**Kick-off: triplex plunger pump for water jetting**

Contractors who clean tanks and strip concrete want a high pressure triplex plunger pump for their lance units. We will build 300 a year. It is a middle-priced product: cost counts, but a burst or a lost working day costs the customer more.

**Duty**
- Deliver at least 24 L/min of water at 1,000 bar. The customer's relief valve opens at 1,100 bar.
- Pressure parts keep a factor of 1.5 against yield at 1,100 bar.
- Motor: 55 kW at 1,500 rpm. Export units run at 1,800 rpm and should share all but a few parts.
- Plunger seals last 500 hours. Seals and valves are changed on the skid with the oil left in.
- The units stand outdoors in spray. Leaking water must not reach the oil.

**Fit**
- At most 720 mm long and 560 mm wide over everything, shaft included, and 120 kg. A hoist lifts it at one point.
- Skid: four M16 x 1.5 bolts, 210 mm across the pump by 195 mm along it. Shaft axis 110 mm above the skid.
- Coupling: 40 mm bore, 80 mm long, 12 x 8 mm key. The motor may stand on either side, and we want one set of parts for both.
- Feed: 5 to 7 bar, G3/4, from either side.
- Delivery: hose flanges with four M10 screws on a 45 mm square, on either side. G1/2 ports on top for gauge and relief valve.

**Means**
We have the usual pump maker's shop: sheet work, grinding, gear cutting, milling, turning, honing, moulding and assembly. Foundries, platers, heat treaters and stockists of seals, bearings and bar are within reach.

---

## What 1,100 bar and 55 kW ask

The relief valve sets the strength case: 110 MPa. The motor gives 55 kW / 157 rad/s = 350 Nm, and I size the drive for 375 Nm. Water compresses and seals leak, so I sweep about 15% more than the 24 L/min to be delivered.

## Plunger size against seal speed

A 14 mm plunger has 154 mm², so it pushes back with 16.9 kN. With a 50 mm stroke at 1,190 rpm, three sweep 3 x 154 x 50 x 1,190 = 27.5 L/min. At 1,100 bar that is 50.4 kW.

A 12 mm plunger would load the crank less, but needs a 68 mm stroke, and its seals would run at a mean 2.7 m/s instead of 2.0. A 16 mm plunger needs only 38 mm, but pushes with 22.1 kN.

## A gear between motor and crank

A crank on the motor's own speed would need a 40 mm stroke and no gears. But its valves would cycle 25 times a second instead of 20, with 1.6 times the acceleration for the same lift, and the 1,800 rpm version would need another crank.

So a helical pair of 23 and 29 teeth, module 4, runs on 107.5 mm centres. On the same centres, 21 and 31 teeth bring 1,800 rpm down to 1,219. The tooth force is 375 Nm / 47.5 mm = 7.9 kN. Both gears are case-hardened 16MnCr5. The flanks stay as hobbed and hardened, with 0.5 mm of backlash for distortion.

## Both valves on the plunger's axis

Valves set across the plunger would make a shorter head, but the crossing bores would then swing between feed pressure and 1,100 bar at every stroke. I put both valves on one seat, in line with the plunger. The pulsing chamber is then a plain liner, and the high pressure crossings, all at the outlet gallery, see steady delivery pressure.

Feed water enters round the seat's waist and lifts a flat ring valve. Delivery leaves through the seat's centre past a conical valve. Both lift 2.5 mm against bronze stops.

The liners are 420 stainless at 34 HRC, which yields at about 800 MPa. The head is more highly stressed, so it is 17-4PH stainless in condition H1025, which yields at 1,000 MPa. Eight M8 screws pull each liner to the head with the seat between them. At 17 kN each they give 136 kN, against 73 kN from 110 MPa on the 29 mm seal. The liner's flange stops 0.3 mm short of the head, so the seat takes the clamp load.

## Keeping the packing alive

The plungers are bought tungsten carbide rods, hard but brittle, so they must see thrust alone. Each is pressed into a holder on a crosshead, which takes the rod's side load: 16.9 kN x 25/97 = 4.4 kN at mid-stroke.

Behind the packing stand a PEEK ring and a bronze bushing, against extrusion. A little feed water runs through the seal supports, round each plunger, and out through a 1.5 mm throttle. The supports' screws are unevenly spaced, so the cooling hole always lines up.

## Water on one side, oil on the other

Between oil room and head lies a wet room, where leaks fall out through 15 mm holes in the plugs of the lower wells. Splash washers of 50 mm shield the stem seals. One long casting would save a joint, but hide the plungers. A separate spacer slides off to bare them.

The spacer is cast iron, nickel plated because cooling water runs through it. Each of the eight M12 head screws passes a 24 mm column. At 80 Nm a screw pulls about 37 kN. The bores for the liners cut into the four inner columns and leave about 250 mm² of each, which makes 148 MPa. So the preload does not bend the thin walls.

## One set of parts for left and right

The crankcase has the same feet, wells and seats above and below. Turned over, it brings the drive to the other side. The gear housing goes on in steps of 60 degrees. Inlets and outlets open on both sides of the head.

The pinion tries to turn the housing with 7.9 kN x 107.5 mm = 850 Nm. Six M8 screws at 22 kN, on a 60 mm radius with an assumed friction of 0.15, hold 1,190 Nm when newly tightened. The card gasket settles, though, and 850 Nm needs 15.7 kN a screw, so the pull that remains must be measured before release. Two dowels back them up.

## Crank and rods

The crankshaft is 42CrMo4, turned from quenched and tempered bar and ground. Its 99 mm webs pass through the crankcase's 100 mm side bore, so the case needs no split. Two taper roller bearings carry it, and a picked shim sets 0.08 mm of end play. The ductile iron rods are 100 mm long between centres. Each cap is bored together with its rod.

## Making 300 a year

- **Housings:** sand-cast iron, and aluminium for the three crankcase covers. Patterns pay at this volume, where die-casting tools would not. They ask for 1.5 degrees of draft and 2.5 mm of stock on machined faces.
- **Head:** milled and drilled from a block of 17-4PH bought in condition H1025, since hardening a finished head would shift its bores. The outlet gallery is 12 mm, drilled 120 mm deep from each side.
- **Seats and valves:** turned, hardened and ground.
- **Blank flange:** milled from tempered 420 bar, with its cone turned.
- **Bushings, guides and seal rings:** turned from phosphor bronze.
- **Shims, splash washers and bracket:** laser-cut sheet. Well plugs are moulded.
- **Bought:** bearings, shells, seals, plungers, screws, screw plugs, sight glasses, dipstick and elbow.

## Order of assembly

Rods and crossheads go in from behind, then the crankshaft through the side. Bearings, shim and covers follow, then the rod caps, stem seals and rear cover. The gear housing is bolted on, and pinion and warmed wheel slide in together, in mesh. Then come the gear cover, the plungers and the spacer. Head, valves and liners are built as one group on the bench, hung from a hoist and slid over the plungers on two guide studs. Then a plug and a blank flange close the ports on the shaft's side.

## Check against the brief

- **Flow:** 27.5 L/min swept. The 24 L/min delivered at 1,000 bar is to be tested.
- **Factor of 1.5:** not shown yet. The liners reach an estimated 446 MPa, a factor of 1.8. The head reaches an estimated 636 MPa on the edges where the outlet gallery meets the valve bores, so its steel must yield at 636 x 1.5 = 954 MPa or more. The liners' 420 would leave a factor of only 800 / 636 = 1.26. The head's 17-4PH gives 1,000 / 636 = 1.57, if the test bears out the 636 MPa, with only 5% to spare. It costs more and wears drills faster. Both stresses are still to be tested, as is the fatigue life in water of the liners' 420 stainless and of the head's 17-4PH. First, the head's crossings and the valve seats need a detailed stress calculation. Above 1,000 / 1.5 = 667 MPa, the crossings need rounder edges or the head a stronger steel.
- **Motor:** to be tested. At 1,500 rpm and the relief pressure the water takes 50.4 kW, which leaves 4.6 kW for losses. The 1,800 rpm version needs only its own pinion shaft and wheel, which the model draws when the motor's speed is set to 1,800. That wheel is 136 mm over its teeth and turns in the same 150 mm room. At 1,219 rpm the water takes 51.6 kW, which leaves 3.4 kW for losses. What packings, gears and bearings lose is still to be added up for both speeds.
- **Seal life of 500 hours:** to be tested.
- **Seals and valves changed with the oil in:** met. Eight screws free the head group, though it needs a hoist.
- **Water kept from the oil:** to be tested in spray.
- **Size:** met, 643.5 mm of 720 from drain plug to head screws, and 500 mm of 560 from shaft end to elbow.
- **Mass:** about 109 kg by estimate, against 120, which the first pump must confirm on the scales. That is over my own aim of 96 kg.
- **Lifting:** one bracket. How level the pump hangs is to be tested.
- **Skid, shaft, coupling and feed:** met, with M16 x 1.5 at 210 x 195 mm, the axis 110 mm up, a 40 x 80 mm shaft end with a 12 x 8 mm key, and G3/4 on both sides.
- **Either side:** met. A makeshift blank could burst off the unused delivery port, so each pump comes with a G3/4 plug and a blank delivery flange, at some extra cost. The flange is 62 mm square and 20 mm thick, and only its cone touches the head. Even if the screws' 78 kN and the lift of 34.6 kN added up, they would bend it with 112.6 kN / 2 x 22.5 mm = 1,267 Nm. On 4,133 mm³ that makes 306 MPa, a factor of 1.96 against the 600 MPa of its steel.
- **Delivery:** the screw square and the G1/2 ports on top are met. The sealing cone must fit a seat that runs from 20 to 12 mm, so cones for smaller bores will not do. Which cones the buyer's hoses have must still be asked. Four M10 screws at 35 Nm give about 78 kN, against 34.6 kN of lift on the 20 mm mouth.
- **Cost:** not costed. The parts list must be priced before release.

Two more trade-offs remain. The wheel is tight on its shaft, so stripping the gearbox takes a puller. And some old oil stays behind the lip at the rear cover, and must be wiped out.

design.py (build123d, millimetres) builds the pieces and their assembly, and ends with product, the parts list, where each made piece names the folder of its shop programs. Its other words: bodies: what moves as one, the first standing still; joins: how the copies of a body hold; joints: a tree, each at 0 in the pose drawn; stops: copies that meet at the end of a range; loops: pins that close a linkage; couples: gears, screws, belts and cables; springs: their two ends; order: each copy with the way it comes from, and how far; show: about six seconds of the product at work; stands: false if it is held, hung or bolted down; mounted: what a wall, door or bench holds; yearly: how many are made in a year; spec: the ratings, loads, sizes and flows of such a product. Part 1 of 3:

FILE: design.py
"""High pressure triplex plunger pump with a helical reduction gear: 14 mm plungers, 1100 bar, 27.5 L/min swept at 1500 rpm, fed by a booster at 5 to 7 bar."""
import math
from functools import cache

from build123d import *

# Crankcase, rear cover, spacer and head share one origin, the middle of the crankshaft; y runs toward the head.
HEIGHT = 110  # of the shafts over the feet
BORE, THROW, ROD_LENGTH = 14, 25, 100
CYLINDERS, THROWS = (-62, 0, 62), (0, 120, 240)  # x and crank angle of each cylinder
DRAFT, WALL, STOCK, PLAY = 1.5, 6, 2.5, 0.05  # degrees; cast wall; machining stock; running play
LEAD_IN, LEAD_ANGLE = 1.5, 30  # at the mouth of each bore that takes a seal, a bush or a bearing
RING_LEAD, RING_ANGLE = 2, 20  # ISO 3601-2 lead-in for the O-rings of the dipstick and the gearbox's sight glass

# Threads: major diameter, pitch, tap drill
M6, M8, M10, M12 = (6, 1, 5), (8, 1.25, 6.8), (10, 1.5, 8.5), (12, 1.75, 10.2)
M10_FINE, M16_FINE = (10, 1, 9), (16, 1.5, 14.5)
G1_4, G1_2, G3_4 = (13.157, 1.337, 11.8), (20.955, 1.814, 19), (26.441, 1.814, 24.5)  # ISO 228
RUN_OUT = 2.5  # pitches of drilled hole under a thread
CLEAR = {M6: 6.6, M8: 9, M10: 11, M12: 13.5}
SPOT = {M6: 11, M8: 14}

# Crankcase
REAR, FRONT, SIDE = -86, 236, 124  # machined faces
CASE_TOP = ((REAR, 99), (75, 93), (FRONT, 70))  # (y, z) along the crown
CASE_HALF, NOSE_HALF, CORNER = 121, 115, 18
CHEEK_HALF, CHEEK_TOP, CHEEK_END = 122.5, 82, 182
FOOT_X, FOOT_ROWS, FOOT_D, FOOT_DEPTH = 105, (-55, 140), 26, 32
RIB_X, RIB_HALF, RIB_HIGH, RIB_TOP, RIB_FLANK = 63, 30, 7, 9, 25  # V ribs: middle, half span, height, land, degrees
FIN_ROWS, FIN_START = (4, 30, 56), 80
WELL_Y, WELL_L, WELL_W, WELL_DEPTH, WELL_TOPS = 189, 38, 22, 8, (95, 86, 95)
PLATE_Y, PLATE_L, PLATE_W, PLATE_T, PLATE_SEAT = 48, 75, 35, 0.8, 97.5
EYE_X, EYE_Y, EYE_SEAT, EYE_DEPTH = -17, 222, 92, 25  # the case is turned over to change the drive side, so plate and bracket have seats underneath too
SPIGOT, FLANGE, COVER_PCD, COVER_DEPTH = 100, 136, 120, 18.5  # seats of the bearing covers
GUIDE, GUIDE_START, PARTITION, WELL_ROOM = 50, 72, 146, (161, 210)  # crosshead bores and the wet room before them
STEM, STEM_SEAL, STEM_SEAL_Y, ACCESS = 38, 52, 153, 55
OPENING = (184, 158)  # behind the crank
REAR_SCREWS = [(x, z) for x in (-104, 0, 104) for z in (-101, 101)] + [(-106, 0), (106, 0)]
REAR_BOSS, REAR_GRIP, REAR_DEPTH = 14, 32, 15
TIES, TIE_DEPTH = [(x, z) for x in (-97.5, -32.5, 32.5, 97.5) for z in (-30, 30)], 34  # head screws
LOCATOR, LOCATOR_L = 8, 30  # dowels that line the spacer up, and index the gearbox and stop it from turning
SPACER_PINS, SPACER_PIN_DEPTH, BOX_PINS, BOX_PIN_DEPTH = [(-102, 0), (102, 0)], 18, (15, 195), 11  # places and depth in the crankcase
BOX_PIN_HOLE = LOCATOR + 2 * PLAY  # in drive cover and gear housing, which their spigots centre

# Rear cover
BACK, BACK_LEAN, COVER_LEAN = -153, 5, 3
REAR_RING = (194, 168, 20, 4, 2.3)  # O-ring 215 x 3: length, height, corner, groove width and depth
DRAIN_AT, DRAIN_FACE, DRAIN_SPOT, DRAIN_RING = (-62, -70), -157, 34, (21.5, 3)
DIP_AT, DIP_LEAN, DIP_SEAT, DIP_SPOT = (62, -143, 86), 18, 28, 36
DIP_CATCH = (29, -18, 3)  # groove for the barb of the tube: diameter, floor, width

# Spacer and head
HEAD_Y, HEAD_L, HEAD_W, HEAD_H, HEAD_CHAMFER = 350, 115.5, 258, 110, 10
HEAD_END = HEAD_Y + HEAD_L
SPACER_TOP = ((FRONT, 70), (293, 66), (HEAD_Y, HEAD_H / 2))
SUPPORT_SEAT, SPACER_ROOM, LINER_ROOM, LINER_ROOM_DEPTH = 56, (280, 334), 68, 30
TIE_COLUMN = 24  # round each head screw, carries its preload straight through the spacer
NICKEL = 0.02  # on the spacer, but for its dowel holes and throttle thread
SPACER_SEAT, SPACER_PIN_HOLE = SUPPORT_SEAT + 2 * NICKEL, LOCATOR + 0.03  # room for the nickel; a slip fit on the m6 dowels
WEEP_AT, WEEP = (0, 254, -71), (8, 14)  # drains the room round the liners and shows a leak
COOL_Y, COOL_FACE, COOL_DEPTH, FEED_X, FEED, FEED_RING = 263, 118, 13, -105, 11, (16.5, 1.5)  # cooling water
INLET_Y, INLET, INLET_DEPTH, OUTLET_Y, OUTLET_SQUARE, PORT_DEPTH = 378, 18, 18, 432.5, 45, 16
OUTLET, OUTLET_DEPTH = 12, 120  # the gallery is too deep for an 8 mm drill
SERVICE, SERVICE_THREAD, SERVICE_DEPTH = 8, 17, 20.5
CONE_ANGLE = 120  # lapped seats for the steel sealing cones of G1/2 high pressure fittings
CONE_FACE = 20
LINER_PCD, LINER_ANGLES, LINER_SINK = 54, (35, 68, 112, 145, 215, 248, 292, 325), 12

# Wet end: where each piece begins along y, and its diameters
SUPPORT_Y, LINER_Y, SEAT_Y, SEAT_END, CHAMBER_END = 238, 276, 366, 394, 444
CHAMBER, LINER_D, LINER_FLANGE, LINER_FLATS, LINER_SPIGOT, SEAT_D, NOSE = 24, 55, 66, 61, 41, 40, 4
RING_SEAT, SEAT_SEAL = (30, 2), (29, 3.3)  # recesses for O-ring 25 x 2.5 and for seat seal 24 x 29 x 3.8
SUPPORT_PCD, SUPPORT_SINK, SUPPORT_DEPTH, LINER_DEPTH = 42, 10, 14, 19
SEAL_BUSH_L, BACKUP_L, PACKING_L, DISC_T, LIFT = 12, 2, 11, 4, 2.5
SEAL_HEEL = 0.45  # share of a lip seal's width that is solid
SEAL_BUSH_Y = LINER_Y - 3  # it centres the seal support on the liner
PACKING_Y = SEAL_BUSH_Y + SEAL_BUSH_L + BACKUP_L
DISC_Y, POPPET_Y = SEAT_Y - NOSE - DISC_T, SEAT_END + NOSE - 2
INLET_SPRING, OUTLET_SPRING = (21.6, 1.6, 30, 37), (13.9, 1.4, 18, 23)  # outside, wire, fitted and free length
POPPET_HEAD, POPPET_STEM = 5.5, 6
PLUNGER_L, HOLDER_L, HOLDER_SOCKET, HOLDER_HEX, HOLDER_FLATS, PLUNGER_FIT = 125, 31, 17, 22, 14, 0.025
PILOT, PILOT_L, HOLDER_STUD, HOLDER_DEPTH = 12, 8, 24, 27  # the pilot centres the plunger on its crosshead

# Crank drive
PIN, PIN_L, PIN_FILLET, WEB, JOURNAL, WHEEL_SEAT = 48, 32, 3, 99, 50, 42
CONE_X, CONE_W, CONE_CHAMFER, CUP = 94, 32, 1.5, 90  # taper roller bearing 33210
DRIVE_CONE_X, COLLAR_FILLET = CONE_X + 3, 3  # a longer, filleted collar backs the web that carries the overhung wheel
CONE_SEAT, CUP_SEAT = JOURNAL + 0.02, CUP - 0.06  # m5, and P7 in aluminium
WHEEL_SHAFT, SHOULDER_FILLET = WHEEL_SEAT + 0.02, 2  # m6
SHIMS, END_PLAY = (0.3, 0.4, 0.5, 0.6, 0.8), 0.08  # the fitter measures the crank's end play and picks one or two shims that leave this, within 0.05
BIG_END, BIG_W, SMALL_END, SMALL_W, WRIST, WRIST_L = 52, 31.6, 23, 20, 20, 38
BUSH_FIT, BUSH_CLOSURE = 0.06, 0.04  # the small-end bush is drawn free; its press fit closes the bore by this much
ROD_BOLT, CAP_GRIP, ROD_BOSS, ROD_STOCK = 33, 22, 24, 1.5
SLEEVE, SLEEVE_DEPTH, SHELL_W, OIL_HOLE = 10, 4.5, 26, 4  # dowel sleeves, shut in between rod and cap, line them up
BIG_RELIEF = (PIN + 2 * PIN_FILLET + 1, 2)  # clear of the fillets of the crank pin
LUG, LUG_AT = (4, 4), (0, BIG_END / 2 - 0.5, 8)  # notch for the lug of a bearing shell
SKIRT, CROWN, STEM_END, FLATS, POCKET = -22, 25, 89, 45, (22, 42, 7.5, 40)  # crosshead, from its wrist pin
SHIM_T, GASKET_T, SIGHT_GRIP, DRIVE_GRIP, DRIVE_T, GLASS, GLASS_GRIP = SHIMS[1], 0.5, 6, 4.5, 11, 40, 8
KEY = (70, 12, 8, 5, 3.3)  # DIN 6885 A: length, width, height, depth in shaft and hub

# Gearbox: places along the shafts count from the pump's middle toward the input end
CENTRES, BACKLASH = 107.5, 0.25  # half the backlash of the pair; each tooth is drawn thinner by all of it
MOTOR_SPEED = 1500  # rpm; 1800 for export pumps, which differ only in their gear pair
MODULE, (PINION_TEETH, WHEEL_TEETH) = 4, {1500: (23, 29), 1800: (21, 31)}[MOTOR_SPEED]
# The teeth stay as hobbed and hardened, with backlash for their distortion, where a gear grinder would finish them
HELIX = math.degrees(math.acos(MODULE * (PINION_TEETH + WHEEL_TEETH) / 2 / CENTRES))
BOX_FOOT, BOX_FLOOR, SPLIT, BOX_END = SIDE + DRIVE_T + GASKET_T, 149, 210, 262
BOX_R, BOX_WALL, BOX_SPIGOT, BOX_GRIP, BOX_DEPTH = (85, 69), 10, 90, 25, 27  # radii round wheel and pinion
BOX_RING = (5.5, 3.5, 2)  # O-ring 209.22 x 2.62: inset, groove width and depth
BOX_SCREWS = [(0, 91, a) for a in (67.5, 112.5, 157.5, 202.5, 247.5, 292.5)] + [(CENTRES, 72, a) for a in (-90, -30, 30, 90)]
BOX_EYES = [(0, BOX_R[0], a) for a in (90, 135, 180, 225, 270)] + [(CENTRES, BOX_R[1], a) for a in (-60, 0, 60)] + [(68, 74.5, -81.5), (68, 74.5, 81.5)]
BOX_DOWELS, DOWEL, DOWEL_DEPTH = [(0, 91, 165), (CENTRES, 74, -80.5)], 5, 6  # each: centre, radius, angle
DOWEL_HOLE, DOWEL_SLOT = DOWEL + 0.03, 6  # the cover slips on: a hole beside the pinion, and a slot that points at it
BOX_PLUG_AT, BOX_PLUG_R, BOX_PLUG_ANGLES = 194, 83, (127, 233)
PLUG_HEX, PLUG_SPOT, PLUG_RING = 17, 27, (13.5, 2.4)  # the spot face takes a socket
BALL = (45, 100, 25)  # ball bearing 6309
BALL_SHAFT, BALL_SEAT, BALL_BOSS = BALL[0] + 0.01, BALL[1], 113  # k5 and H6, a push fit; the bosses are faced flush with the bearings, clear of the teeth
OUTER_BALL, MESH, PINION_W, WHEEL_W, HUB, CRANK_END = 224, 199, 44, 40, 140, 217
OUTER_SEAT = OUTER_BALL - SPLIT + BALL[2] + 0.2  # end float of the pinion
SHAFT, SHAFT_L, SHAFT_SEAL, SEAL_DEPTH, END_DEPTH = 40, 80, 62, 8.5, 30

UP, DOWN = (Align.CENTER, Align.CENTER, Align.MIN), (Align.CENTER, Align.CENTER, Align.MAX)
X, Y, Z, FLIP = Vector(1, 0, 0), Vector(0, 1, 0), Vector(0, 0, 1), Rot(180, 0, 0)


def tan(degrees):
    return math.tan(math.radians(degrees))


def polar(x, radius, angle):
    return x + radius * math.cos(math.radians(angle)), radius * math.sin(math.radians(angle))


def facing(normal, *points):
    """Places at these points, with z out of the face."""
    return [Plane(point, x_dir=(0, 1, 0) if abs(Vector(normal).X) == 1 else (1, 0, 0), z_dir=normal).location for point in points]


def bolt_circle(face, pcd, angles):
    return [face * Pos(*polar(0, pcd / 2, a)) for a in angles]


def holes(places, d, depth):
    with Locations(*places):
        Cylinder(d / 2, depth, align=DOWN, mode=Mode.SUBTRACT)


def spot_faces(places, d, height):
    with Locations(*places):
        Cylinder(d / 2, height, align=UP, mode=Mode.SUBTRACT)


def tapped(places, thread, depth):
    holes(places, thread[0], depth)
    holes(places, thread[2], depth + RUN_OUT * thread[1])


def tapers(places, mouth, bore, half_angle):
    with Locations(*places):
        Cone(bore / 2, mouth / 2, (mouth - bore) / 2 / tan(half_angle), align=DOWN, mode=Mode.SUBTRACT)


def lead_ins(places, d, length=LEAD_IN, angle=LEAD_ANGLE):
    tapers(places, d + 2 * length * tan(angle), d, angle)


def stepped(z, *steps, edge=0.5):
    """A turned outline of (diameter, z) from z on; each step is a diameter and where it ends. Corners are chamfered (edge < 0: a bore)."""
    points = []
    for k, (d, end) in enumerate(steps):
        first, last = (j in (-1, len(steps)) or (d - steps[j][0]) * edge > 2 * edge ** 2 for j in (k - 1, k + 1))
        points += [(d - 2 * edge, z), (d, z + abs(edge))] if first and edge else [(d, z)]
        points += [(d, end - abs(edge)), (d - 2 * edge, end)] if last and edge else [(d, end)]
        z = end
    return points


def turned(outside, inside=None, grooves=()):
    """The solid between two outlines, less its grooves (diameter, z, width)."""
    inside = inside or [(0, outside[0][1]), (0, outside[-1][1])]
    with BuildPart() as piece:
        with BuildSketch(Plane.XZ):
            Polygon(*[(d / 2, z) for d, z in outside + inside[::-1]], align=None)
            for d, z, width in grooves:
                with Locations((d / 2, z)):
                    Rectangle(50, width, align=Align.MIN, mode=Mode.SUBTRACT)
        revolve(axis=Axis.Z)
    return piece.part


def turned_edge(piece, d, z):
    """The edge of a turned piece that has diameter d at z."""
    return piece.edges().filter_by(GeomType.CIRCLE).filter_by(lambda e: abs(2 * e.radius - d) + abs(e.arc_center.Z - z) < 0.01)


def face_of(kind, *sizes, **more):
    with BuildSketch() as sketch:
        kind(*sizes, **more)
    return sketch.sketch


def drafted(outline, height, angle=DRAFT):
    """A boss of that outline at z = 0 which narrows upward."""
    return Solid.extrude_taper(outline.face(), (0, 0, height), angle)


def post(d, height):
    """A round boss on z = 0, d across at its top."""
    return Solid.make_cone(d / 2 + height * tan(DRAFT), d / 2, height)


# Places of holes, for the design and for the machines
FEET = {s: facing((0, 0, s), *[(x, y, s * HEIGHT) for x in (-FOOT_X, FOOT_X) for y in FOOT_ROWS]) for s in (1, -1)}
WELLS = {s: [p * Rot(0, 0, 90) for p in facing((0, 0, s), *[(x, WELL_Y, s * z) for x, z in zip(CYLINDERS, WELL_TOPS)])] for s in (1, -1)}
SIDES = {s: facing((s, 0, 0), (s * SIDE, 0, 0))[0] for s in (1, -1)}
COVER_ANGLES, BOX_ANGLES = range(0, 360, 60), range(30, 360, 60)
EYES = {s: facing((0, 0, s), (EYE_X, EYE_Y, s * EYE_SEAT))[0] for s in (1, -1)}
PLATES = {s: facing((0, 0, s), (0, PLATE_Y, s * PLATE_SEAT))[0] for s in (1, -1)}
DRAIN = facing((0, -1, 0), (DRAIN_AT[0], DRAIN_FACE, DRAIN_AT[1]))[0]
DIPSTICK = Pos(DIP_AT) * Rot(DIP_LEAN, 0, 0)
THROTTLE = facing((1, 0, 0), (COOL_FACE, COOL_Y, 0))[0]
BOX_PLUGS = [Pos(0, 0, BOX_PLUG_AT - SPLIT) * Rot(0, 0, a) * Pos(BOX_PLUG_R, 0, 0) * Rot(0, 90, 0) for a in BOX_PLUG_ANGLES]
SEAL_SEAT, GLASS_SEAT = Pos(CENTRES, 0, BOX_END - SPLIT), Pos(0, 0, BOX_END - SPLIT - 5)
BOX_MOUNTS = bolt_circle(Pos(0, 0, BOX_FLOOR - SPLIT - 1), COVER_PCD, BOX_ANGLES)
BOX_PIN_HOLES = [p * FLIP for p in bolt_circle(Pos(0, 0, BOX_FOOT - SPLIT), COVER_PCD, range(BOX_PINS[0], 360, 60))]  # the gearbox goes on in steps of 60 degrees
HOUSING_BOSS, COVER_BOSS = Pos(CENTRES, 0, BOX_FLOOR - SPLIT + BALL[2]), Pos(CENTRES, 0, OUTER_SEAT - BALL[2]) * FLIP
SPACER_PIN_ROOM, BOX_PIN_ROOM = LOCATOR_L - SPACER_PIN_DEPTH + 0.5, LOCATOR_L - BOX_PIN_DEPTH - (BOX_FOOT - SIDE) + 0.5
SUPPORT_ANGLES = [side + a for side in (0, 180) for a in range(20, 180, 35)]  # uneven, so that a seal support fits only with its cooling hole in line with the gallery
BORES = [(x, 0) for x in CYLINDERS]
LINER_SCREWS = [polar(x, LINER_PCD / 2, a) for x in CYLINDERS for a in LINER_ANGLES]


def across(y, way, points):
    """Places at (x, z) on a face across the plungers; way 1 looks toward the head's end."""
    return facing((0, way, 0), *[(x, y, z) for x, z in points])


def box_places(rows, z, way=1):
    return facing((0, 0, way), *[(*polar(*row), z) for row in rows])


FAR_DOWEL, NEAR_DOWEL = box_places(BOX_DOWELS, 0, -1)
COVER_SLOT = Plane(FAR_DOWEL.position, x_dir=NEAR_DOWEL.position - FAR_DOWEL.position, z_dir=-Z)


# ---------------------------------------------------------------- cast housings

def hull(crown, halves, inset=0):
    """Upper half of a housing under an arched crown; halves are its half widths at both ends."""
    (y0, z0), (y1, z1), (y2, z2) = crown
    arch = Edge.make_three_point_arc((y0, z0 - inset), (y1, z1 - inset), (y2, z2 - inset))
    a, b = (h - inset for h in halves)
    with BuildPart() as body:
        with BuildSketch():
            Polygon((-a, y0 - 20), (a, y0 - 20), (b, y2 + 20), (-b, y2 + 20), align=None)
        extrude(amount=HEIGHT, taper=DRAFT)
        with BuildSketch(Plane.YZ):
            with Locations(arch.arc_center):
                Circle(arch.radius)
        extrude(amount=HEAD_W, both=True, mode=Mode.INTERSECT)
        fillet(body.edges().filter_by(lambda e: e.center().Z > 40 and abs((e % 0.5).Y) > 0.9), CORNER - inset)
    return body.part


def rib(land, *path, depth=16):
    """A rib with sloping flanks; the path runs along its land and starts square to x."""
    line = Wire(path)
    with BuildPart() as bar:
        with BuildSketch(Plane(line @ 0, x_dir=(-(line % 0).Y, 0, 0), z_dir=line % 0)) as section:
            Trapezoid(land + 2 * depth * tan(RIB_FLANK), depth, 90 - RIB_FLANK, align=(Align.CENTER, Align.MAX))
            fillet(section.vertices().group_by(Axis.Y)[-1], 2.5)
        sweep(path=line)
    return bar.part


def v_rib(root, tip, curved, *lead, depth=16):
    """A rib like a pointed arch between two (y, z); each leg runs straight, then curves in to the tip."""
    start, end = Vector(RIB_HALF, *root), Vector(RIB_HALF, *tip)
    way, radius, beyond = (end - start).normalized(), (curved ** 2 + RIB_HALF ** 2) / 2 / RIB_HALF, RIB_HALF + 12
    knee = end - way * curved
    arc = Edge.make_tangent_arc(knee, way, knee + way * math.sqrt(beyond * (2 * radius - beyond)) - X * beyond)
    with BuildPart() as arch:
        add(rib(RIB_TOP, *lead, Edge.make_line(start, knee), arc, depth=depth))
        split(bisect_by=Plane.YZ)
        mirror(about=Plane.YZ)
    return arch.part


def rising_rib(start, root, tip, curved, depth):
    """A V rib whose legs rise out of the wall in an arc from start to root."""
    start, crest, end = (Vector(RIB_HALF, *point) for point in (start, root, tip))
    middle = Edge.make_tangent_arc(crest, crest - end, start) @ 0.5
    return v_rib(root, tip, curved, Edge.make_three_point_arc(start, middle, crest), depth=depth)


def bead(start, end):
    """The bead along the parting line, between two (x, y)."""
    way = Vector(end) - Vector(start)
    return Solid.make_cylinder(1.5, way.length, Plane(start, x_dir=Z, z_dir=way))


def between(y0, y1):
    """The room between two end faces, with stock and draft on both."""
    with BuildPart() as room:
        with BuildSketch():
            with Locations((0, (y0 + y1) / 2)):
                Rectangle(2 * HEAD_W, y1 - y0 + 2 * (STOCK + HEIGHT * tan(DRAFT)))
        extrude(amount=HEIGHT + STOCK, taper=DRAFT)
    return room.part


def slab(y0, y1, width=600, height=600):
    return Solid.make_box(width, y1 - y0, height, Plane((-width / 2, y0, -height / 2)))


def rods(places, d, length):
    return [place * Solid.make_cylinder(d / 2, length) for place in places]

@cache
def crankcase_casting():
    with BuildPart() as cheek:
        with BuildSketch(Plane.YZ) as side:
            with Locations((CHEEK_END, 0)):
                Rectangle(CHEEK_END - REAR + 20, 2 * CHEEK_TOP, align=(Align.MAX, Align.CENTER))
            fillet(side.vertices().group_by(Axis.X)[-1], CHEEK_TOP - 2)
        extrude(amount=CHEEK_HALF)
        with BuildSketch():
            Rectangle(2 * CHEEK_HALF - 0.2, 800)
        extrude(amount=HEIGHT, taper=DRAFT, mode=Mode.INTERSECT)
        fillet(cheek.faces().sort_by(Axis.X)[-1].edges().filter_by(lambda e: e.center().Z > 0.5 and e.center().Y > REAR), 6)
        split(bisect_by=Plane.YZ.offset(FOOT_X - 5))
    rise = Edge.make_three_point_arc((0, FIN_START - 10, -3), (0, FIN_START + 4, 2.6), (0, 100, 4.5))
    fin = Rot(0, 0, -90) * rib(4.5, rise, Edge.make_tangent_arc(rise @ 1, rise % 1, (0, CHEEK_HALF - 3, -20)))
    with BuildPart() as foot:
        add(post(FOOT_D, HEIGHT + STOCK))
        with BuildSketch(Plane.XY.offset(HEIGHT - 5)):
            with PolarLocations(FOOT_D / 2 + 3.5, 4):
                Rectangle(10, 16)
        extrude(amount=10, taper=-3, mode=Mode.SUBTRACT)
    with BuildPart() as lug:
        with BuildSketch(Plane.XZ) as end:
            Trapezoid(REAR_BOSS + 3, 24, 85, align=(Align.CENTER, Align.MAX))
            fillet(end.vertices().group_by(Axis.Y)[-1], 6)
        extrude(amount=-38)
        with BuildSketch(Plane.XY.offset(-24)):
            SlotOverall(72, REAR_BOSS + 8, rotation=90)
        extrude(amount=30, taper=8, mode=Mode.INTERSECT)
    with BuildPart() as case:
        add(hull(CASE_TOP, (CASE_HALF, NOSE_HALF)))
        add(cheek.part)
        with Locations((RIB_X, 0)):
            add(v_rib((REAR - 8, 99.5 + RIB_HIGH), (-17, 97 + RIB_HIGH), 58))
            add(rising_rib((FRONT, 67), (170, 96.5), (76, 100), 85, 25))
        add([Pos(0, y, 97.5 - y / 20) * fin for y in FIN_ROWS])
        add([bead((CHEEK_HALF - 0.3, REAR - 9), (CHEEK_HALF - 0.3, CHEEK_END - 6)), bead((NOSE_HALF + 1, CHEEK_END - 3), (NOSE_HALF, FRONT + 9))])
        add([Pos(FOOT_X, y) * foot.part for y in FOOT_ROWS])
        add([Pos(x, REAR - 8, z + REAR_BOSS / 2) * lug.part for x, z in REAR_SCREWS if x >= 0 and z > 0])
        add([Pos(x, WELL_Y, 60) * drafted(face_of(SlotOverall, WELL_L + 12, WELL_W + 12, rotation=90), z + STOCK - 60, 2) for x, z in zip(CYLINDERS[1:], WELL_TOPS[1:])])
        add(SIDES[1] * Pos(0, 0, -10) * Solid.make_cylinder(FLANGE / 2, 10 + STOCK + 2) & drafted(face_of(Rectangle, 2 * (SIDE + STOCK + 1.7), 400), HEIGHT))
        add(between(REAR, FRONT), mode=Mode.INTERSECT)
        split(bisect_by=Plane.YZ)
        mirror(about=Plane.YZ)
        add(Pos(EYE_X, EYE_Y, 60) * post(27, EYE_SEAT + STOCK - 60))
        add(Pos(0, PLATE_Y, 90) * drafted(face_of(RectangleRounded, PLATE_L + 5, PLATE_W + 5, 7), PLATE_SEAT + STOCK - 90, 10))
        mirror(about=Plane.XY)
    return case.part


@cache
def crankcase_core():
    """The oil room and the wet room, with the rough bores that join them and their prints."""
    with BuildPart() as core:
        add(hull(CASE_TOP, (CASE_HALF, NOSE_HALF), WALL))
        mirror(about=Plane.XY)
        add([slab(REAR - 30, REAR + 12), slab(PARTITION, WELL_ROOM[0]), slab(WELL_ROOM[1], HEAD_Y)], mode=Mode.SUBTRACT)
        with BuildSketch(Plane.XZ.offset(-GUIDE_START)):
            with Locations(*BORES):
                Circle(GUIDE / 2 + 7.5)
        extrude(amount=GUIDE_START - PARTITION - 1, mode=Mode.SUBTRACT)
        holes(SIDES.values(), FLANGE + 4, 28)
        holes(FEET[1] + FEET[-1], FOOT_D + 2, 48)
        holes(across(REAR, -1, REAR_SCREWS), 20, 30)
        holes(across(FRONT, 1, TIES), 22, TIE_DEPTH + 13)
        with BuildSketch(Plane.XZ.offset(-REAR - 13)):
            RectangleRounded(*OPENING, 15)
        extrude(amount=50)
        add(rods(across(GUIDE_START - 1, 1, BORES), GUIDE - 2 * STOCK, FRONT + 35 - GUIDE_START))
        add(rods(facing((1, 0, 0), (-SIDE - 35, 0, 0)), SPIGOT - 2 * STOCK, 2 * SIDE + 70))
        with BuildSketch():
            with Locations(*[(x, WELL_Y) for x in CYLINDERS]):
                SlotOverall(WELL_L - 4, WELL_W - 4, rotation=90)
        extrude(amount=HEIGHT + 10, both=True)
    return core.part


def make_crankcase():
    with BuildPart() as case:
        add(crankcase_casting())
        add(crankcase_core(), mode=Mode.SUBTRACT)
        add(slab(REAR, FRONT, 2 * SIDE, 2 * HEIGHT), mode=Mode.INTERSECT)
        for s in (1, -1):
            tapped(FEET[s], M16_FINE, FOOT_DEPTH)
            with BuildSketch(*[Plane(p) for p in WELLS[s]]):
                SlotOverall(WELL_L + 14, WELL_W + 14)
            extrude(amount=20, mode=Mode.SUBTRACT)
            with BuildSketch(*[Plane(p) for p in WELLS[s]]):
                SlotOverall(WELL_L, WELL_W)
            extrude(amount=-WELL_DEPTH, mode=Mode.SUBTRACT)
            holes([SIDES[s]], SPIGOT, 30)
            lead_ins([SIDES[s]], SPIGOT)
            tapped(bolt_circle(SIDES[s], COVER_PCD, COVER_ANGLES), M6, COVER_DEPTH)
        tapped(bolt_circle(SIDES[-1], COVER_PCD, BOX_ANGLES), M8, COVER_DEPTH)
        tapped(across(REAR, -1, REAR_SCREWS), M6, REAR_DEPTH)
        tapped(across(FRONT, 1, TIES), M12, TIE_DEPTH)
        holes(across(FRONT, 1, SPACER_PINS), LOCATOR, SPACER_PIN_DEPTH)
        holes(bolt_circle(SIDES[-1], COVER_PCD, BOX_PINS), LOCATOR, BOX_PIN_DEPTH)
        for d, end in ((GUIDE, GUIDE_START), (STEM_SEAL, STEM_SEAL_Y), (ACCESS, WELL_ROOM[1] - 1)):
            holes(across(FRONT, 1, BORES), d, FRONT - end)
        lead_ins(across(WELL_ROOM[0], 1, BORES), STEM_SEAL)
        spot_faces(EYES.values(), 28, 5)
        tapped(EYES.values(), M12, EYE_DEPTH)
        with Locations(*PLATES.values()):
            Box(PLATE_L + 5, PLATE_W + 5, 5, align=UP, mode=Mode.SUBTRACT)
    return case.part


def cover_shell(inset=0):
    """Upper half of the rear cover, which leans in toward its back."""
    top, half, back = CASE_TOP[0][1] - inset, CASE_HALF - 1 - inset, BACK + inset
    start, deep = REAR + STOCK, REAR + STOCK - BACK
    with BuildPart() as shell:
        with BuildSketch(Plane.YZ):
            rise = top - deep * tan(COVER_LEAN)
            Polygon((start, 0), (start, top), (back + rise * tan(BACK_LEAN), rise), (back, 0), align=None)
        extrude(amount=half, both=True)
        with BuildSketch():
            Polygon((-half, start), (-half + deep * tan(BACK_LEAN), BACK), (half - deep * tan(BACK_LEAN), BACK), (half, start), align=None)
        extrude(amount=top, mode=Mode.INTERSECT)
        fillet(shell.edges().filter_by(lambda e: e.center().Z > 1 and e.center().Y < start - 1), CORNER - inset)
    return shell.part


@cache
def rear_cover_casting():
    start, radius = Vector(RIB_HALF, REAR + 8, 99.4 + RIB_HIGH), CORNER + RIB_HIGH
    back, down = Vector(0, -1, -tan(COVER_LEAN)).normalized(), Vector(0, -tan(BACK_LEAN), -1).normalized()
    top = Edge.make_line(start, start + back * 51.5)
    bend = Edge.make_tangent_arc(top @ 1, back, top @ 1 + (back + down) * radius * tan((90 - COVER_LEAN - BACK_LEAN) / 2))
    root, tip = bend @ 1, bend @ 1 + down * 67
    with BuildPart() as cover:
        add(cover_shell())
        with Locations((RIB_X, 0), (-RIB_X, 0)):
            add(v_rib((root.Y, root.Z), (tip.Y, tip.Z), 52, top, bend))
        with BuildSketch(Plane.XZ.offset(-REAR - STOCK)):
            with Locations(*[(x, z + REAR_BOSS / 2 + 0.5) for x, z in REAR_SCREWS if z > 0]):
                SlotOverall(26, REAR_BOSS + 1, rotation=90, align=(Align.MAX, Align.CENTER))
        extrude(amount=REAR_GRIP + STOCK, taper=DRAFT)
        add(slab(BACK - 20, REAR + STOCK), mode=Mode.INTERSECT)
        split(bisect_by=Plane.XY)
        mirror(about=Plane.XY)
        add([bead((s * (CASE_HALF - 1.3), REAR + STOCK), (s * (CASE_HALF - 6.5), BACK + 14)) for s in (1, -1)])
        add(DRAIN * Pos(0, 0, -18) * post(33, 18 + STOCK))
        add(DIPSTICK * Pos(0, 0, -42) * Solid.make_cylinder(DIP_SPOT / 2 - 1, 44))
    return cover.part


@cache
def rear_cover_core():
    """The room in the rear cover with its print."""
    with BuildPart() as core:
        add(cover_shell(WALL))
        mirror(about=Plane.XY)
        add(slab(BACK, REAR - 8), mode=Mode.INTERSECT)
        holes(across(REAR, 1, REAR_SCREWS), 20, 80)
        holes([DIPSTICK * Pos(0, 0, 20)], DIP_SPOT + 7, 42)
        with BuildSketch(Plane.XZ.offset(-REAR + 9)):
            RectangleRounded(*OPENING, 15)
        extrude(amount=-35)
    return core.part


def rear_ring_line():
    return face_of(RectangleRounded, *REAR_RING[:3]).wire()


def band(line, width):
    """The face of a groove along a closed line."""
    return Face(line.offset_2d(width / 2), [line.offset_2d(-width / 2)])


def make_rear_cover():
    with BuildPart() as cover:
        add(rear_cover_casting())
        add(rear_cover_core(), mode=Mode.SUBTRACT)
        add(slab(BACK - 20, REAR), mode=Mode.INTERSECT)
        extrude(Plane.XZ.offset(-REAR) * band(rear_ring_line(), REAR_RING[3]), REAR_RING[4], dir=-Y, mode=Mode.SUBTRACT)
        holes(across(REAR, 1, REAR_SCREWS), CLEAR[M6], REAR_GRIP + 1)
        spot_faces(across(REAR - REAR_GRIP, -1, REAR_SCREWS), SPOT[M6], 45)
        spot_faces([DRAIN], DRAIN_SPOT, 10)
        holes([DRAIN], G1_2[0], 18)
        holes([DRAIN], *DRAIN_RING)
        spot_faces([DIPSTICK], DIP_SPOT, 30)
        holes([DIPSTICK], DIP_SEAT, 50)
        spot_faces([DIPSTICK * Pos(0, 0, DIP_CATCH[1])], DIP_CATCH[0], DIP_CATCH[2])
    return cover.part


@cache
def spacer_casting():
    with BuildPart() as flare:
        with Locations(facing((0, 1, 0), (HEAD_W / 2 - 200, HEAD_Y - 60, 0))[0]):
            Cone(183, 203, 70, align=UP, rotation=(0, 0, 180))
        with Locations((60, HEAD_Y, 0)):
            Box(100, 200, HEAD_H / 2 - 0.5, align=(Align.MIN, Align.CENTER, Align.MIN), mode=Mode.INTERSECT)
        fillet(flare.edges().group_by(Axis.Z)[-1].sort_by(Axis.X)[-1], 12)
    with BuildPart() as drop:
        with BuildSketch():
            with BuildLine():
                Polyline((-10, 54), (-15, 0), (15, 0), (10, 54))
                SagittaArc((10, 54), (-10, 54), -9)
            make_face()
        extrude(amount=10, taper=20)
        fillet(drop.edges().group_by(Axis.Z)[-1], 3)
    with BuildPart() as spacer:
        add(hull(SPACER_TOP, (NOSE_HALF, NOSE_HALF)))
        add(flare.part)
        with Locations((RIB_X, 0)):
            add(rising_rib((FRONT + 1, 67), (264, 76), (326, 66.5), 61, 16))
        add(Pos(0, 268, 64) * Rot(-8.5, 0, 0) * drop.part)
        add([bead((NOSE_HALF - 0.3, FRONT - 9), (NOSE_HALF - 0.3, 300)), bead((HEAD_W / 2 - 17.3, HEAD_Y - 60), (HEAD_W / 2 + 2.7, HEAD_Y + 10))])
        add(between(FRONT, HEAD_Y), mode=Mode.INTERSECT)
        split(bisect_by=Plane.YZ)
        mirror(about=Plane.YZ)
        mirror(about=Plane.XY)
        add(THROTTLE * Pos(0, 0, -8) * Solid.make_cone(12, 10, 8 + STOCK))
    return spacer.part


@cache
def spacer_core():
    """The room round the liners, the rough seats of the seal supports and the cooling gallery."""
    rough, wide = SUPPORT_SEAT - 2 * STOCK, SUPPORT_SEAT + 2 * STOCK  # slopes between them lead the O-rings in, and past the gallery's windows
    seat = turned([(rough, FRONT - 30), (rough, COOL_Y + 10), (wide - 1, SPACER_ROOM[0] + 1)])
    windows = turned([(rough - 1, COOL_Y - 12), (wide, COOL_Y - 2.5), (wide, COOL_Y + 1.5), (rough - 1, COOL_Y + 11)]) & Solid.make_box(2 * wide, 18, HEAD_Y, Plane((-wide, -9, 0)))
    with BuildPart() as core:
        add(hull(SPACER_TOP, (NOSE_HALF, NOSE_HALF), WALL + 1))
        mirror(about=Plane.XY)
        add(slab(FRONT + 10, SPACER_ROOM[1]), mode=Mode.INTERSECT)
        add(slab(FRONT, SPACER_ROOM[0], HEAD_W, 84), mode=Mode.SUBTRACT)
        holes(across(HEAD_Y, 1, [(FEED_X - 2, 0)]), FEED + 13, HEAD_Y - FRONT)
        holes(across(HEAD_Y, 1, TIES), TIE_COLUMN, HEAD_Y - FRONT)
        add([p * shape for p in across(0, 1, BORES) for shape in (seat, windows)])
        add(rods(across(SPACER_ROOM[1] - 1, 1, BORES), LINER_ROOM - 2 * STOCK, 45))
        with BuildSketch(Plane.YZ.offset(FEED_X - 4)):
            with Locations((COOL_Y, 0)):
                SlotOverall(16, 10, rotation=90)
        extrude(amount=CYLINDERS[2] - FEED_X)
    return core.part


def make_spacer():
    with BuildPart() as spacer:  # nickel plated inside and out under its paint, as water runs through it
        add(spacer_casting())
        add(spacer_core(), mode=Mode.SUBTRACT)
        add(slab(FRONT, HEAD_Y), mode=Mode.INTERSECT)
        holes(across(FRONT, -1, BORES), SPACER_SEAT, SPACER_ROOM[0] - FRONT + 1)
        holes(across(HEAD_Y, 1, BORES), LINER_ROOM, LINER_ROOM_DEPTH)
        holes(across(HEAD_Y, 1, TIES), CLEAR[M12], HEAD_Y - FRONT)
        holes(facing(-Z, WEEP_AT), *WEEP)
        holes(across(FRONT, -1, SPACER_PINS), SPACER_PIN_HOLE, SPACER_PIN_ROOM)
        holes(across(HEAD_Y, 1, [(FEED_X, 0)]), FEED, HEAD_Y - COOL_Y - 3)
        spot_faces([THROTTLE], 24, 10)
        holes([THROTTLE], M10_FINE[0], COOL_DEPTH)
        holes([THROTTLE], M10_FINE[2], 35)
    return spacer.part


def box_outline(inset=0):
    """The gearbox seen along its shafts: two arcs and their tangents."""
    big, small = (r - inset for r in BOX_R)
    angle = math.degrees(math.acos((big - small) / CENTRES))
    with BuildSketch() as outline:
        with BuildLine():
            wheel = CenterArc((0, 0), big, angle, 360 - 2 * angle)
            pinion = CenterArc((CENTRES, 0), small, -angle, 2 * angle)
            Line(wheel @ 1, pinion @ 0)
            Line(pinion @ 1, wheel @ 0)
        make_face()
    return outline.sketch


def box_dome(inset, height, corner):
    with BuildPart() as dome:
        add(Pos(0, 0, -STOCK) * drafted(box_outline(inset), height + STOCK))
        fillet(dome.edges().group_by(Axis.Z)[-1], corner)
    return dome.part


def box_half(height, corner, screw_boss):
    """One half of the gearbox on its joint face: a dome with eye-shaped pads, screw bosses and dowel ears."""
    with BuildPart() as eye:
        with BuildSketch():
            with Locations((0, 17)):
                Circle(31)
            with Locations((0, -17)):
                Circle(31, mode=Mode.INTERSECT)
        extrude(amount=7, taper=35)
    with BuildPart() as half:
        add(box_dome(0, height, corner))
        add([Pos(x, 0) * Rot(0, 0, a) * Pos(r - 3, 0, -STOCK) * Rot(0, 88, 0) * eye.part for x, r, a in BOX_EYES])
        add([Pos(x, 0) * Rot(0, 0, a) * Pos(r, 0, -STOCK) * screw_boss for x, r, a in BOX_SCREWS])
        add([Pos(x, 0) * Rot(0, 0, a) * Pos(r - 4, 0, -STOCK) * drafted(face_of(SlotOverall, 21, 13), 12) for x, r, a in BOX_DOWELS])
        split(bisect_by=Plane.XY.offset(-STOCK))
    return half.part


@cache
def gear_housing_casting():
    with BuildPart() as boss:
        with BuildSketch():
            with Locations((10, 0)):
                SlotOverall(32, 20, align=(Align.MAX, Align.CENTER))
        extrude(amount=70, taper=DRAFT)
        with BuildSketch(Plane.XZ):
            with BuildLine():
                Polyline((-20, 70), (-30, 70), (-30, 0), (11, 0), (11, 32))
                RadiusArc((11, 32), (-20, 70), -60)
            make_face()
        extrude(amount=12, both=True, mode=Mode.INTERSECT)
    swelling = Rot(90, 0, 0) * Rot(0, 0, 200) * Solid.make_torus(12.5, 11.5)  # stands 3 proud of the shoulder
    with BuildPart() as housing:
        add(box_half(SPLIT - BOX_FOOT - 4.5, 28, boss.part))
        add(Pos(0, 0, 40) * post(FLANGE, SPLIT - BOX_FOOT + STOCK - 40))
        add([Pos(x, 0) * Rot(0, 0, a) * Pos(r - 26, 0, 48) * swelling for x, r, a in BOX_EYES])
    return mirror(housing.part, Plane.XY)


def box_core(height, corner, seat, x, bore):
    """The room in one half of the gearbox, with the rough seat of its bearing, a shaft's bore at x and the prints."""
    with BuildPart() as core:
        add(box_dome(BOX_WALL, height, corner))
        add(Pos(CENTRES, 0, seat - BALL[2] - STOCK) * Solid.make_cone(BALL[1] / 2 + 5.5, BALL[1] / 2 + 6.5, 40), mode=Mode.SUBTRACT)
        add(Pos(CENTRES, 0) * post(BALL[1] - 2 * STOCK - 3, seat - STOCK))
        add(Pos(CENTRES, 0) * post(BALL[1] - 16, seat + 2))  # clear of the inner ring
        add(Pos(x, 0) * post(bore, seat + 35))
        add(FLIP * Pos(0, 0, STOCK) * drafted(box_outline(BOX_WALL), 20))
    return core.part


def gear_housing_core():
    return mirror(box_core(SPLIT - BOX_FLOOR, 14, SPLIT - BOX_FLOOR, 0, BOX_SPIGOT - 2 * STOCK - 3), Plane.XY)


def make_gear_housing():
    floor = BOX_FLOOR - SPLIT
    with BuildPart() as housing:
        add(gear_housing_casting())
        add(gear_housing_core(), mode=Mode.SUBTRACT)
        Box(500, 500, SPLIT - BOX_FOOT, align=DOWN, mode=Mode.INTERSECT)
        extrude(band(box_outline(BOX_RING[0]).wire(), BOX_RING[1]), BOX_RING[2], dir=-Z, mode=Mode.SUBTRACT)
        holes([Pos(0, 0, floor + 1)], BOX_SPIGOT, 20)
        spot_faces([HOUSING_BOSS], BALL_BOSS, 5)
        holes([HOUSING_BOSS], BALL_SEAT, BALL[2])
        lead_ins([HOUSING_BOSS], BALL_SEAT)
        spot_faces(BOX_MOUNTS, SPOT[M8], 35)
        holes(BOX_MOUNTS, CLEAR[M8], 20)
        holes(BOX_PIN_HOLES, BOX_PIN_HOLE, BOX_PIN_ROOM)
        tapped(box_places(BOX_SCREWS, 0), M8, BOX_DEPTH)
        holes(box_places(BOX_DOWELS, 0), DOWEL, DOWEL_DEPTH)
        spot_faces(BOX_PLUGS, PLUG_SPOT, 15)
        holes(BOX_PLUGS, G1_4[0], 12)
        holes(BOX_PLUGS, *PLUG_RING)
    return housing.part

@cache
def gear_cover_casting():
    end = BOX_END - SPLIT
    with BuildPart() as cover:
        add(box_half(end - 8, 28, drafted(face_of(SlotOverall, 30, 20).moved(Pos(-5, 0)), BOX_GRIP + STOCK + 2)))
        add(Pos(CENTRES / 2, 0, end - 12) * drafted(face_of(SlotOverall, CENTRES + 76, 76), 9, 30))
        add(Pos(CENTRES, 0, 20) * post(BALL[1] + 12, end - 26))
        add(Pos(CENTRES, 0, 30) * post(SHAFT_SEAL + 20, end + STOCK - 30))
    return cover.part


def gear_cover_core():
    return box_core(BOX_END - SPLIT - 15, 18, OUTER_SEAT, CENTRES, BALL[0] + 4)


def make_gear_cover():
    with BuildPart() as cover:
        add(gear_cover_casting())
        add(gear_cover_core(), mode=Mode.SUBTRACT)
        Box(500, 500, BOX_END - SPLIT, align=UP, mode=Mode.INTERSECT)
        spot_faces([COVER_BOSS], BALL_BOSS, 5)
        holes([COVER_BOSS], BALL_SEAT, BALL[2])
        lead_ins([COVER_BOSS], BALL_SEAT)
        holes([SEAL_SEAT], SHAFT_SEAL, SEAL_DEPTH)
        lead_ins([SEAL_SEAT], SHAFT_SEAL)
        spot_faces(box_places(BOX_SCREWS, BOX_GRIP), SPOT[M8], 30)
        holes(box_places(BOX_SCREWS, BOX_GRIP), CLEAR[M8], BOX_GRIP)
        holes([NEAR_DOWEL], DOWEL_HOLE, DOWEL_DEPTH)
        with BuildSketch(COVER_SLOT):
            SlotOverall(DOWEL_SLOT, DOWEL_HOLE)
        extrude(amount=-DOWEL_DEPTH, mode=Mode.SUBTRACT)
        spot_faces([GLASS_SEAT], GLASS + 6, 5)
        holes([GLASS_SEAT], GLASS, GLASS_GRIP)
        lead_ins([GLASS_SEAT], GLASS, RING_LEAD, RING_ANGLE)
        holes([GLASS_SEAT * Pos(0, 0, -GLASS_GRIP)], GLASS + 6, 5)  # the glass's barb catches here
    return cover.part


# ---------------------------------------------------------------- bearing covers; z = 0 is the flange's seat

SPIGOT_L, HUB_FACE, CUP_BACK = 24, 15, CONE_X + CONE_W - SIDE
COVER_GROOVE = [(SPIGOT - 4, -8, 3.4)]  # O-ring 96 x 2.5
SPIGOT_OUT = [(SPIGOT - 2, -SPIGOT_L), (SPIGOT - 2 * PLAY, -SPIGOT_L + 2), (SPIGOT - 2 * PLAY, 0)]  # the pressed cup takes up half of this play
SIGHT_FACE = [(FLANGE, 0), (FLANGE - 1, 9), (FLANGE - 5, 9), (FLANGE - 7, SIGHT_GRIP + 0.5), (107, SIGHT_GRIP + 0.5), (105, 11), (97, 11), (95, 9), (68, 13.5), (58, 13.5), (56, HUB_FACE)]
SIGHT_IN = stepped(-SPIGOT_L, (CUP_SEAT, CUP_BACK - SHIM_T + END_PLAY), (CUP - 12, HUB_FACE - GLASS_GRIP), (GLASS, HUB_FACE), edge=-0.5)  # 5 of room for the bearing's cage
DRIVE_OUT = SPIGOT_OUT + stepped(0, (FLANGE, DRIVE_T), (BOX_SPIGOT - 2 * PLAY, DRIVE_T + 6))
DRIVE_IN = stepped(-SPIGOT_L, (CUP_SEAT, DRIVE_CONE_X + CONE_W - SIDE), (CUP - 12, DRIVE_T + 6), edge=-0.5)
SCREW_RING = (12, 1.1)  # recess for O-ring 9 x 1.5, which seals the oil round each housing screw against the crankcase
SCREW_RINGS = bolt_circle(FLIP, COVER_PCD, BOX_ANGLES)


def sight_cover_ribs():
    with BuildPart() as rib:
        with BuildSketch(Plane.XY.offset(7)):
            with Locations((42, 0)):
                Rectangle(19, 9)
        extrude(amount=5.8, taper=15)
    return [Rot(0, 0, a) * rib.part for a in COVER_ANGLES]


def make_sight_cover():
    with BuildPart() as cover:
        add(turned(SPIGOT_OUT + SIGHT_FACE, SIGHT_IN, COVER_GROOVE))
        add(sight_cover_ribs())
        screws = bolt_circle(Pos(0, 0, SIGHT_GRIP), COVER_PCD, COVER_ANGLES)
        spot_faces(screws, SPOT[M6], 10)
        holes(screws, CLEAR[M6], SIGHT_GRIP)
    return cover.part


def make_drive_cover():
    with BuildPart() as cover:
        add(turned(DRIVE_OUT, DRIVE_IN, COVER_GROOVE))
        face = Pos(0, 0, DRIVE_T)
        holes(bolt_circle(face, COVER_PCD, COVER_ANGLES), CLEAR[M6], DRIVE_T)
        holes(bolt_circle(face, COVER_PCD, COVER_ANGLES), SPOT[M6], DRIVE_T - DRIVE_GRIP)
        holes(bolt_circle(face, COVER_PCD, BOX_ANGLES), CLEAR[M8], DRIVE_T)
        holes(bolt_circle(face, COVER_PCD, BOX_PINS), BOX_PIN_HOLE, DRIVE_T)
        holes(SCREW_RINGS, *SCREW_RING)
    return cover.part


def flange_sheet(thickness, bore, hole, angles):
    with BuildPart() as sheet:
        with BuildSketch():
            Circle(FLANGE / 2)
            Circle(bore / 2, mode=Mode.SUBTRACT)
            with Locations(*bolt_circle(Pos(), COVER_PCD, angles)):
                Circle(hole / 2, mode=Mode.SUBTRACT)
        extrude(amount=thickness)
    return sheet.part


def make_shim():
    return flange_sheet(SHIM_T, SPIGOT + 1, CLEAR[M6], COVER_ANGLES)


def make_gasket():
    return flange_sheet(GASKET_T, BOX_SPIGOT + 1, CLEAR[M8], [*BOX_ANGLES, *BOX_PINS])



CRANK_OUT = stepped(-CONE_X - CONE_W, (CONE_SEAT, -CONE_X), (JOURNAL + 10, 2 - CONE_X), (WEB, CONE_X - 2), (JOURNAL + 10, DRIVE_CONE_X), (CONE_SEAT, HUB), (WHEEL_SHAFT, CRANK_END), edge=1)
CRANK_FILLETS = [(JOURNAL + 10, CONE_X - 2, COLLAR_FILLET), (CONE_SEAT, DRIVE_CONE_X, CONE_CHAMFER), (WHEEL_SHAFT, HUB, SHOULDER_FILLET)]  # diameter, shoulder, radius
CRANK_PINS = [(*polar(0, THROW, a), -x) for x, a in zip(CYLINDERS, THROWS)]
CRANK_KEY, INPUT_KEY = CRANK_END - KEY[0] / 2 - 2, BOX_END + SHAFT_L / 2 - 1


def keyway(d, z):
    """The floor of a keyway in a shaft along z; x runs along the key."""
    return Plane((d / 2 - KEY[3], 0, z), x_dir=Z, z_dir=X)


def make_crankshaft():
    with BuildPart() as throw:
        with BuildSketch(Plane.XZ):
            with Locations(((PIN + WEB) / 2, 0)):
                RectangleRounded(WEB, PIN_L, PIN_FILLET)
        revolve(axis=Axis.Z)
    with BuildPart() as crank:
        add(turned(CRANK_OUT))
        for d, z, radius in CRANK_FILLETS:
            fillet(turned_edge(crank, d, z), radius)
        add([Pos(pin) * throw.part for pin in CRANK_PINS], mode=Mode.SUBTRACT)
        with BuildSketch(keyway(WHEEL_SEAT, CRANK_KEY)):
            SlotOverall(*KEY[:2])
        extrude(amount=KEY[2], mode=Mode.SUBTRACT)
        tapped([Pos(0, 0, CRANK_END)], M12, END_DEPTH + 5)
    return crank.part


def teeth(count, width, hand):
    """An involute helical gear about z = 0, with a tooth on +x in its middle plane."""
    pitch = count * CENTRES / (PINION_TEETH + WHEEL_TEETH)
    pressure = math.atan(tan(20) / math.cos(math.radians(HELIX)))
    base, tip, root = pitch * math.cos(pressure), pitch + MODULE, pitch - 1.25 * MODULE
    twist = hand * math.degrees(width * tan(HELIX) / pitch)

    def flank(radius):
        roll = math.acos(min(base / radius, 1))
        return math.degrees(math.pi / 2 / count - BACKLASH / 2 / pitch + math.tan(pressure) - pressure - math.tan(roll) + roll)

    radii = [root + (tip - root) * k / 7 for k in range(8)]
    with BuildSketch() as outline:
        with BuildLine():
            for k in range(count):
                middle, step = 360 * k / count - twist / 2, 360 / count
                rise, fall = (Spline(*[polar(0, r, middle + side * flank(r)) for r in radii]) for side in (-1, 1))
                RadiusArc(rise @ 1, fall @ 1, -tip)
                RadiusArc(fall @ 0, polar(0, root, middle + step - flank(root)), -root)
        make_face()
        fillet([v for v in outline.vertices() if Vector(v).length < root + 0.01], 11.5 * MODULE / count)  # as the hob leaves the roots
    return Pos(0, 0, -width / 2) * Solid.extrude_linear_with_rotation(outline.face(), (0, 0, 0), (0, 0, width), twist)


def tip_diameter(count):
    return 2 * count * CENTRES / (PINION_TEETH + WHEEL_TEETH) + 2 * MODULE


PINION_ENDS = (stepped(BOX_FLOOR - MESH, (BALL_SHAFT, BOX_FLOOR + BALL[2] - MESH), (BALL[0] + 9, 0), edge=1)[:-2] + [(BALL[0] + 9, -PINION_W / 2)],
               [(BALL[0] + 9, PINION_W / 2)] + stepped(0, (BALL[0] + 9, OUTER_BALL - MESH), (BALL_SHAFT, BOX_END - MESH), (SHAFT, BOX_END + SHAFT_L - MESH), edge=1)[2:])


def make_pinion_shaft():
    with BuildPart() as pinion:
        add(teeth(PINION_TEETH, PINION_W, 1))
        add(turned(PINION_ENDS[0] + PINION_ENDS[1]))
        with BuildSketch(keyway(SHAFT, INPUT_KEY - MESH)):
            SlotOverall(*KEY[:2])
        extrude(amount=KEY[2], mode=Mode.SUBTRACT)
        tapped([Pos(0, 0, BOX_END + SHAFT_L - MESH)], M12, END_DEPTH)
    return pinion.part


WHEEL_HUB = 64
WHEEL_IN = stepped(HUB - MESH, (WHEEL_SEAT, WHEEL_W / 2), edge=-SHOULDER_FILLET)
WHEEL_PULLER_PCD, WHEEL_PULLER_DEPTH = 76, 20  # three M10 holes for a puller, clear of washer and keyway; the pinion comes out with the wheel
WHEEL_PULLERS = bolt_circle(Pos(0, 0, WHEEL_W / 2), WHEEL_PULLER_PCD, range(60, 360, 120))


def make_wheel():
    with BuildPart() as wheel:
        add(teeth(WHEEL_TEETH, WHEEL_W, -1))
        Cylinder(WHEEL_HUB / 2, MESH - HUB, align=DOWN)
        add(turned(WHEEL_IN), mode=Mode.SUBTRACT)
        Box(WHEEL_SEAT / 2 + KEY[4], KEY[1], 200, align=(Align.MIN, Align.CENTER, Align.CENTER), mode=Mode.SUBTRACT)
        tapped(WHEEL_PULLERS, M10, WHEEL_PULLER_DEPTH)
    return wheel.part


WHEEL_WASHER = stepped(0, (55, 8), edge=1), stepped(0, (CLEAR[M12], 8), edge=0)


def make_wheel_washer():
    return turned(*WHEEL_WASHER)


def big_end_half():
    """Upper half of the cast big end that rod and cap share; its joint face, with stock, looks toward -x."""
    with BuildPart() as big:
        add(post(BIG_END + 13, BIG_W / 2 + ROD_STOCK))
        with BuildSketch():
            RectangleRounded(2 * ROD_BOSS, 2 * ROD_BOLT + 16, 4)
        extrude(amount=9, taper=3)
        Cone(BIG_END / 2 - STOCK, BIG_END / 2 - STOCK + 0.6, 20, align=UP, mode=Mode.SUBTRACT)
        with BuildSketch():
            with Locations((-2, 0)):
                Rectangle(100, 100, align=(Align.MIN, Align.CENTER))
        extrude(amount=20, taper=DRAFT, mode=Mode.INTERSECT)
    return big.part


@cache
def rod_casting():
    with BuildPart() as rod:
        add(big_end_half())
        with BuildSketch():
            Polygon((BIG_END / 2 + 2, -15), (ROD_LENGTH, -10), (ROD_LENGTH, 10), (BIG_END / 2 + 2, 15), align=None)
        extrude(amount=7, taper=3)
        add(Pos(ROD_LENGTH, 0) * post(SMALL_END + 8.5, SMALL_W / 2 + ROD_STOCK))
        with BuildSketch(Plane.XY.offset(4)):
            with Locations((ROD_LENGTH * 0.58, 0)):
                SlotOverall(42, 10)
        extrude(amount=4, taper=-15, mode=Mode.SUBTRACT)
        mirror(about=Plane.XY)
    return rod.part


@cache
def cap_casting():
    with BuildPart() as cap:
        add(big_end_half())
        mirror(about=Plane.XY)
    return cap.part


BIG_SIDES = [facing(Z * s, (0, 0, s * BIG_W / 2))[0] for s in (-1, 1)]
SMALL_EYE = Pos(ROD_LENGTH, 0, SMALL_W / 2)
BIG_END_OIL, SMALL_END_OIL = facing(X, (BIG_END / 2 + 7, 0, 0))[0], facing(-Y, (ROD_LENGTH, -SMALL_END / 2 - 5, 0))[0]


def rod_bolts(x, way):
    return facing((way, 0, 0), (x, -ROD_BOLT, 0), (x, ROD_BOLT, 0))


def make_connecting_rod():
    with BuildPart() as rod:
        add(rod_casting())
        Box(200, 200, BIG_W, align=(Align.MIN, Align.CENTER, Align.CENTER), mode=Mode.INTERSECT)
        Cylinder(BIG_END / 2, BIG_W, mode=Mode.SUBTRACT)
        holes(BIG_SIDES, *BIG_RELIEF)
        spot_faces(facing(Z, (ROD_LENGTH, 0, SMALL_W / 2)) + facing(-Z, (ROD_LENGTH, 0, -SMALL_W / 2)), 40, 5)
        holes([SMALL_EYE], SMALL_END, SMALL_W)
        lead_ins([SMALL_EYE], SMALL_END)
        holes(rod_bolts(0, -1), M8[0], ROD_BOSS + 1)
        holes(rod_bolts(0, -1), SLEEVE, SLEEVE_DEPTH)
        holes([SMALL_END_OIL], OIL_HOLE, 8)
        holes(facing(-X, LUG_AT), *LUG)
    return rod.part
